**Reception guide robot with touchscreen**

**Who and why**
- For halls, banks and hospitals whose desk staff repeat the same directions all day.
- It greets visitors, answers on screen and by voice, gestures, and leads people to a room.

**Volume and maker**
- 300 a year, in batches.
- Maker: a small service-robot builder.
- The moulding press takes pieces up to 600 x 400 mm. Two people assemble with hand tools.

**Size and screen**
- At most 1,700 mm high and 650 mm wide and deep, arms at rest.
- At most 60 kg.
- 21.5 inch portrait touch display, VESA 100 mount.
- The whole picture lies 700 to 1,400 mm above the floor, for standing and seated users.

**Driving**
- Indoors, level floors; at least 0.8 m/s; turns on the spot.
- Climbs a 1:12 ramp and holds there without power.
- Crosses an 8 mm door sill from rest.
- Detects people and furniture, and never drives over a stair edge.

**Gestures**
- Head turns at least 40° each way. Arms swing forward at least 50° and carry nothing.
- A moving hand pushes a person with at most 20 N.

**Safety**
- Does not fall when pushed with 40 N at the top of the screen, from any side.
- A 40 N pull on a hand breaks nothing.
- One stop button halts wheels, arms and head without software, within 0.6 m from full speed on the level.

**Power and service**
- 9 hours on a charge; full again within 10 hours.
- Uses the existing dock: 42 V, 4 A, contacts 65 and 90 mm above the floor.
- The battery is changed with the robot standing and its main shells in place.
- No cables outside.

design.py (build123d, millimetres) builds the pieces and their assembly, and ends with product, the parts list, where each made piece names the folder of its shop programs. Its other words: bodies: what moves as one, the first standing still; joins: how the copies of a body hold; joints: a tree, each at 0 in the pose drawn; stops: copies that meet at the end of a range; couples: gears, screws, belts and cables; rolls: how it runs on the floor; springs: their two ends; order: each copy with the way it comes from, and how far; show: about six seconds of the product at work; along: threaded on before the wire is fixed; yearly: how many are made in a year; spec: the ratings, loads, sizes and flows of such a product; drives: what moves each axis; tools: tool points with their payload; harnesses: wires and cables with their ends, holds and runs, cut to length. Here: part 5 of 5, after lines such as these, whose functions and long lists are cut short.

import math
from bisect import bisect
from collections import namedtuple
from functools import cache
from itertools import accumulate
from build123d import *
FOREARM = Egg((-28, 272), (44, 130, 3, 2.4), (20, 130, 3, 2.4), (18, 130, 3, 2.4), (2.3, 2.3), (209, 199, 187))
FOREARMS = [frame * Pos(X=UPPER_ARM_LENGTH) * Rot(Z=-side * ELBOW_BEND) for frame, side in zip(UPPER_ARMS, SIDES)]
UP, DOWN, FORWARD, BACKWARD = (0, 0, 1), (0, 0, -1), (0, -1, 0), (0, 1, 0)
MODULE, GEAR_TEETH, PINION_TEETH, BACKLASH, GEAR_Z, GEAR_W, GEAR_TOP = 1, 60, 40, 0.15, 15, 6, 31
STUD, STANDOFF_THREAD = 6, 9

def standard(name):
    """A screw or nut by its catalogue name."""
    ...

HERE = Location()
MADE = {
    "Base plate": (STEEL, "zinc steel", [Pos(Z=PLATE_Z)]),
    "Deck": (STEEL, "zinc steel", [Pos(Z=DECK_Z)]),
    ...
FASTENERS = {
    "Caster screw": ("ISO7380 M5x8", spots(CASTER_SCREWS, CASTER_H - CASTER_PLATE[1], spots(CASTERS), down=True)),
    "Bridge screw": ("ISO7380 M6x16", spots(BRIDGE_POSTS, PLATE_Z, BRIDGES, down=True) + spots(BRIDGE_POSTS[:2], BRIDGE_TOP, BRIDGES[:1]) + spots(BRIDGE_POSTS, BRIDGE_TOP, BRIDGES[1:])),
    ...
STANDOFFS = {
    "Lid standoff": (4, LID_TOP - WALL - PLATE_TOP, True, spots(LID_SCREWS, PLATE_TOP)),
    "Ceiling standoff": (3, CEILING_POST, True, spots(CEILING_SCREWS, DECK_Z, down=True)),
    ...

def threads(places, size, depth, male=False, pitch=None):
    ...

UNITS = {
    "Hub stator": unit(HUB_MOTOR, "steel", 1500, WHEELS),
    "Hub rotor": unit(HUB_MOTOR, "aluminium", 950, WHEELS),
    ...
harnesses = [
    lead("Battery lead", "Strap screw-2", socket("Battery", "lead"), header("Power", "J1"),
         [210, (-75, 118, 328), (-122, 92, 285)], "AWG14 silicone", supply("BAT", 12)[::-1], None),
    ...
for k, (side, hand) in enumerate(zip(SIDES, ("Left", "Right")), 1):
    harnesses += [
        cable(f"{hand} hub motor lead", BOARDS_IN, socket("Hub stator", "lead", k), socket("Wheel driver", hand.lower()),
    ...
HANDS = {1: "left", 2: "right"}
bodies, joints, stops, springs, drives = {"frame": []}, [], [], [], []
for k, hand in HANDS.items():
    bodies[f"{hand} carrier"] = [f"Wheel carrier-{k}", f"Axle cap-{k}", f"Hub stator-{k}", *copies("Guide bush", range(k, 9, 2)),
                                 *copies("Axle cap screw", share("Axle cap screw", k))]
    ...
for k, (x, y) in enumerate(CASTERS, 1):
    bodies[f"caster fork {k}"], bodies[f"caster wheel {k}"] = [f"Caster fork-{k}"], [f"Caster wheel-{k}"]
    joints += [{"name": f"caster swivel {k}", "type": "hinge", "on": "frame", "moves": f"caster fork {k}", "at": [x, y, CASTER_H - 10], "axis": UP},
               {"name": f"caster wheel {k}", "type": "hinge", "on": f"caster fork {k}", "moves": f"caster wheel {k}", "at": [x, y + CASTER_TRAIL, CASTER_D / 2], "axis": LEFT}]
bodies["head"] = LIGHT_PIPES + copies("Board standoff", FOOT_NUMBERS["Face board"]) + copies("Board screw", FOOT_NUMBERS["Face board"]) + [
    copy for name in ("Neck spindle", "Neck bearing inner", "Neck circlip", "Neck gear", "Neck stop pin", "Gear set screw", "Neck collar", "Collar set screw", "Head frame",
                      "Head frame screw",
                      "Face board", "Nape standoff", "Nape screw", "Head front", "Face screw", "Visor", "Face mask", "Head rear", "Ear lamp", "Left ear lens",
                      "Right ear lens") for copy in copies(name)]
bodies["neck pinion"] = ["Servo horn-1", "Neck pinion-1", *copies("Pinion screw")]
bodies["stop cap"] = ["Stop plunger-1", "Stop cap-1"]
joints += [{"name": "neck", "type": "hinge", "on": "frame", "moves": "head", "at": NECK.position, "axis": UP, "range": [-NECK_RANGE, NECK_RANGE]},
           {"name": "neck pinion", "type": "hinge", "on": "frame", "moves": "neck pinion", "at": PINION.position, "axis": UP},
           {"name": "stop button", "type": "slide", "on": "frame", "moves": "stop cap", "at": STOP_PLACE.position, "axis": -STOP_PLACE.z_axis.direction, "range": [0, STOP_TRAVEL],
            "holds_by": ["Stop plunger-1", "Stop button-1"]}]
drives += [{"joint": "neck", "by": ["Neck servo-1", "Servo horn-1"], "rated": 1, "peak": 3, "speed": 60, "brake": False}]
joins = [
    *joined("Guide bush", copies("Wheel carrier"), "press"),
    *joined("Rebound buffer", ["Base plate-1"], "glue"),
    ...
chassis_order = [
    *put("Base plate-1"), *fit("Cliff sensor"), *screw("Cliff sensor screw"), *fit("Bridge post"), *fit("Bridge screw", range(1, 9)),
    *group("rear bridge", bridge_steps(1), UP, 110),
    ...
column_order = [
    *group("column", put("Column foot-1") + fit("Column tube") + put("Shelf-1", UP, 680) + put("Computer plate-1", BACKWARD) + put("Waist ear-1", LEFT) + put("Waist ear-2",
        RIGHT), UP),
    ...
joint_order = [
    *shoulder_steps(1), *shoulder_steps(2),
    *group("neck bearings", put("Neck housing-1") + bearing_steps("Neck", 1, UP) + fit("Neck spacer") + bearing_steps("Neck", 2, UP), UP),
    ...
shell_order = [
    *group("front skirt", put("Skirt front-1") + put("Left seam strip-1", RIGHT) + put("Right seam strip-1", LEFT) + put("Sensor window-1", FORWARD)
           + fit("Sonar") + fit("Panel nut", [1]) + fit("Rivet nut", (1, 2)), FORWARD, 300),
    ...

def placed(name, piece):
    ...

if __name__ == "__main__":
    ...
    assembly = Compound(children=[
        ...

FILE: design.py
        *placed("Midriff post screw", standard(FASTENERS["Midriff post screw"][0])),  # Midriff post screw
        *placed("Speaker plate screw", standard(FASTENERS["Speaker plate screw"][0])),  # Speaker plate screw
        *placed("Speaker screw", standard(FASTENERS["Speaker screw"][0])),  # Speaker screw
        *placed("Depth camera screw", standard(FASTENERS["Depth camera screw"][0])),  # Depth camera screw
        *placed("Skirt bracket screw", standard(FASTENERS["Skirt bracket screw"][0])),  # Skirt bracket screw
        *placed("Skirt clinch nut", standard(FASTENERS["Skirt clinch nut"][0])),  # Skirt clinch nut
        *placed("Skirt screw", standard(FASTENERS["Skirt screw"][0])),  # Skirt screw
        *placed("Side panel screw", standard(FASTENERS["Side panel screw"][0])),  # Side panel screw
        *placed("Door screw", standard(FASTENERS["Door screw"][0])),  # Door screw
        *placed("Waist screw", standard(FASTENERS["Waist screw"][0])),  # Waist screw
        *placed("Yoke bolt", standard(FASTENERS["Yoke bolt"][0])),  # Yoke bolt
        *placed("Yoke clinch nut", standard(FASTENERS["Yoke clinch nut"][0])),  # Yoke clinch nut
        *placed("Gearbox screw", standard(FASTENERS["Gearbox screw"][0])),  # Gearbox screw
        *placed("Motor plate screw", standard(FASTENERS["Motor plate screw"][0])),  # Motor plate screw
        *placed("Clutch set screw", standard(FASTENERS["Clutch set screw"][0])),  # Clutch set screw
        *placed("Home switch nut", standard(FASTENERS["Home switch nut"][0])),  # Home switch nut
        *placed("Retainer screw", standard(FASTENERS["Retainer screw"][0])),  # Retainer screw
        *placed("Shoulder screw", standard(FASTENERS["Shoulder screw"][0])),  # Shoulder screw
        *placed("Arm flange screw", standard(FASTENERS["Arm flange screw"][0])),  # Arm flange screw
        *placed("Upper arm screw", standard(FASTENERS["Upper arm screw"][0])),  # Upper arm screw
        *placed("Forearm screw", standard(FASTENERS["Forearm screw"][0])),  # Forearm screw
        *placed("Elbow hub screw", standard(FASTENERS["Elbow hub screw"][0])),  # Elbow hub screw
        *placed("Elbow screw", standard(FASTENERS["Elbow screw"][0])),  # Elbow screw
        *placed("Neck screw", standard(FASTENERS["Neck screw"][0])),  # Neck screw
        *placed("Gear set screw", standard(FASTENERS["Gear set screw"][0])),  # Gear set screw
        *placed("Collar set screw", standard(FASTENERS["Collar set screw"][0])),  # Collar set screw
        *placed("Servo screw", standard(FASTENERS["Servo screw"][0])),  # Servo screw
        *placed("Pinion screw", standard(FASTENERS["Pinion screw"][0])),  # Pinion screw
        *placed("Head frame screw", standard(FASTENERS["Head frame screw"][0])),  # Head frame screw
        *placed("Face screw", standard(FASTENERS["Face screw"][0])),  # Face screw
        *placed("Nape screw", standard(FASTENERS["Nape screw"][0])),  # Nape screw
        *placed("Chest screw", standard(FASTENERS["Chest screw"][0])),  # Chest screw
        *placed("Back screw", standard(FASTENERS["Back screw"][0])),  # Back screw
        *placed("Screen screw", standard(FASTENERS["Screen screw"][0])),  # Screen screw
        *placed("Display screw", standard(FASTENERS["Display screw"][0])),  # Display screw
    ])

product = {
    "name": "Reception guide robot with screen",
    "yearly": 300,
    "pieces": {
        **{name: {"folder": name.lower().replace(" ", "_"), "material": material, "finish": finish} for name, (material, finish, _) in MADE.items()},
        **{name: {"bought": catalogue} for name, (catalogue, _) in FASTENERS.items()},
        **{name: {"bought": f"hexagon standoff M{size} x {length}, {'male' if stud else 'female'}-female", "finish": "zinc steel", "material": "free-cutting steel 11SMnPb30",
                  "threads": threads([Pos(Z=length)], size, STANDOFF_THREAD) + (threads([HERE], size, STUD, True) if stud else threads([Rot(X=180)], size, STANDOFF_THREAD))}
           for name, (size, length, stud, _) in STANDOFFS.items()},
        **{name: entry for name, (entry, _) in UNITS.items()},
    },
    "bodies": bodies,
    "joins": joins,
    "joints": joints,
    "stops": stops,
    "springs": springs,
    "drives": drives,
    "couples": [{"follows": "neck pinion", "drive": "neck", "ratio": -GEAR_TEETH / PINION_TEETH, "between": ["Neck pinion-1", "Neck gear-1"]}],
    "rolls": {"along": FORWARD, "wheels": [[f"{hand} wheel", f"Tyre-{k}"] for k, hand in HANDS.items()] + [[f"caster wheel {k}", f"Caster wheel-{k}"] for k in range(1, 5)]},
    "tools": [{"on": f"Forearm outer-{k}", "at": (FOREARMS[k - 1] * Pos(FOREARM.ends[1] - 2, 0, FOREARM.middle[2] + 2)).position, "payload_kg": 0} for k in HANDS],
    # the arms only gesture
    "harnesses": harnesses,
    "order": chassis_order + column_order + joint_order + shell_order,
    "show": [
        {"light": True, "seconds": 0.4},
        {"move": {"roll": 400}, "seconds": 1.4},
        {"move": {"neck": 40, "left shoulder": 44}, "seconds": 1.2},
        {"move": {"neck": -40, "left shoulder": -16, "right shoulder": 44}, "seconds": 1.6},
        {"move": {"neck": 0, "left shoulder": 0, "right shoulder": 0, "roll": 0}, "seconds": 1.4},
    ],
    "spec": {"size": [544, 548, 1502], "grams": 50000, "volts": 37, "watts": 80, "run_hours": 9, "mates": [["Display-1", "VESA 100"]]},
}
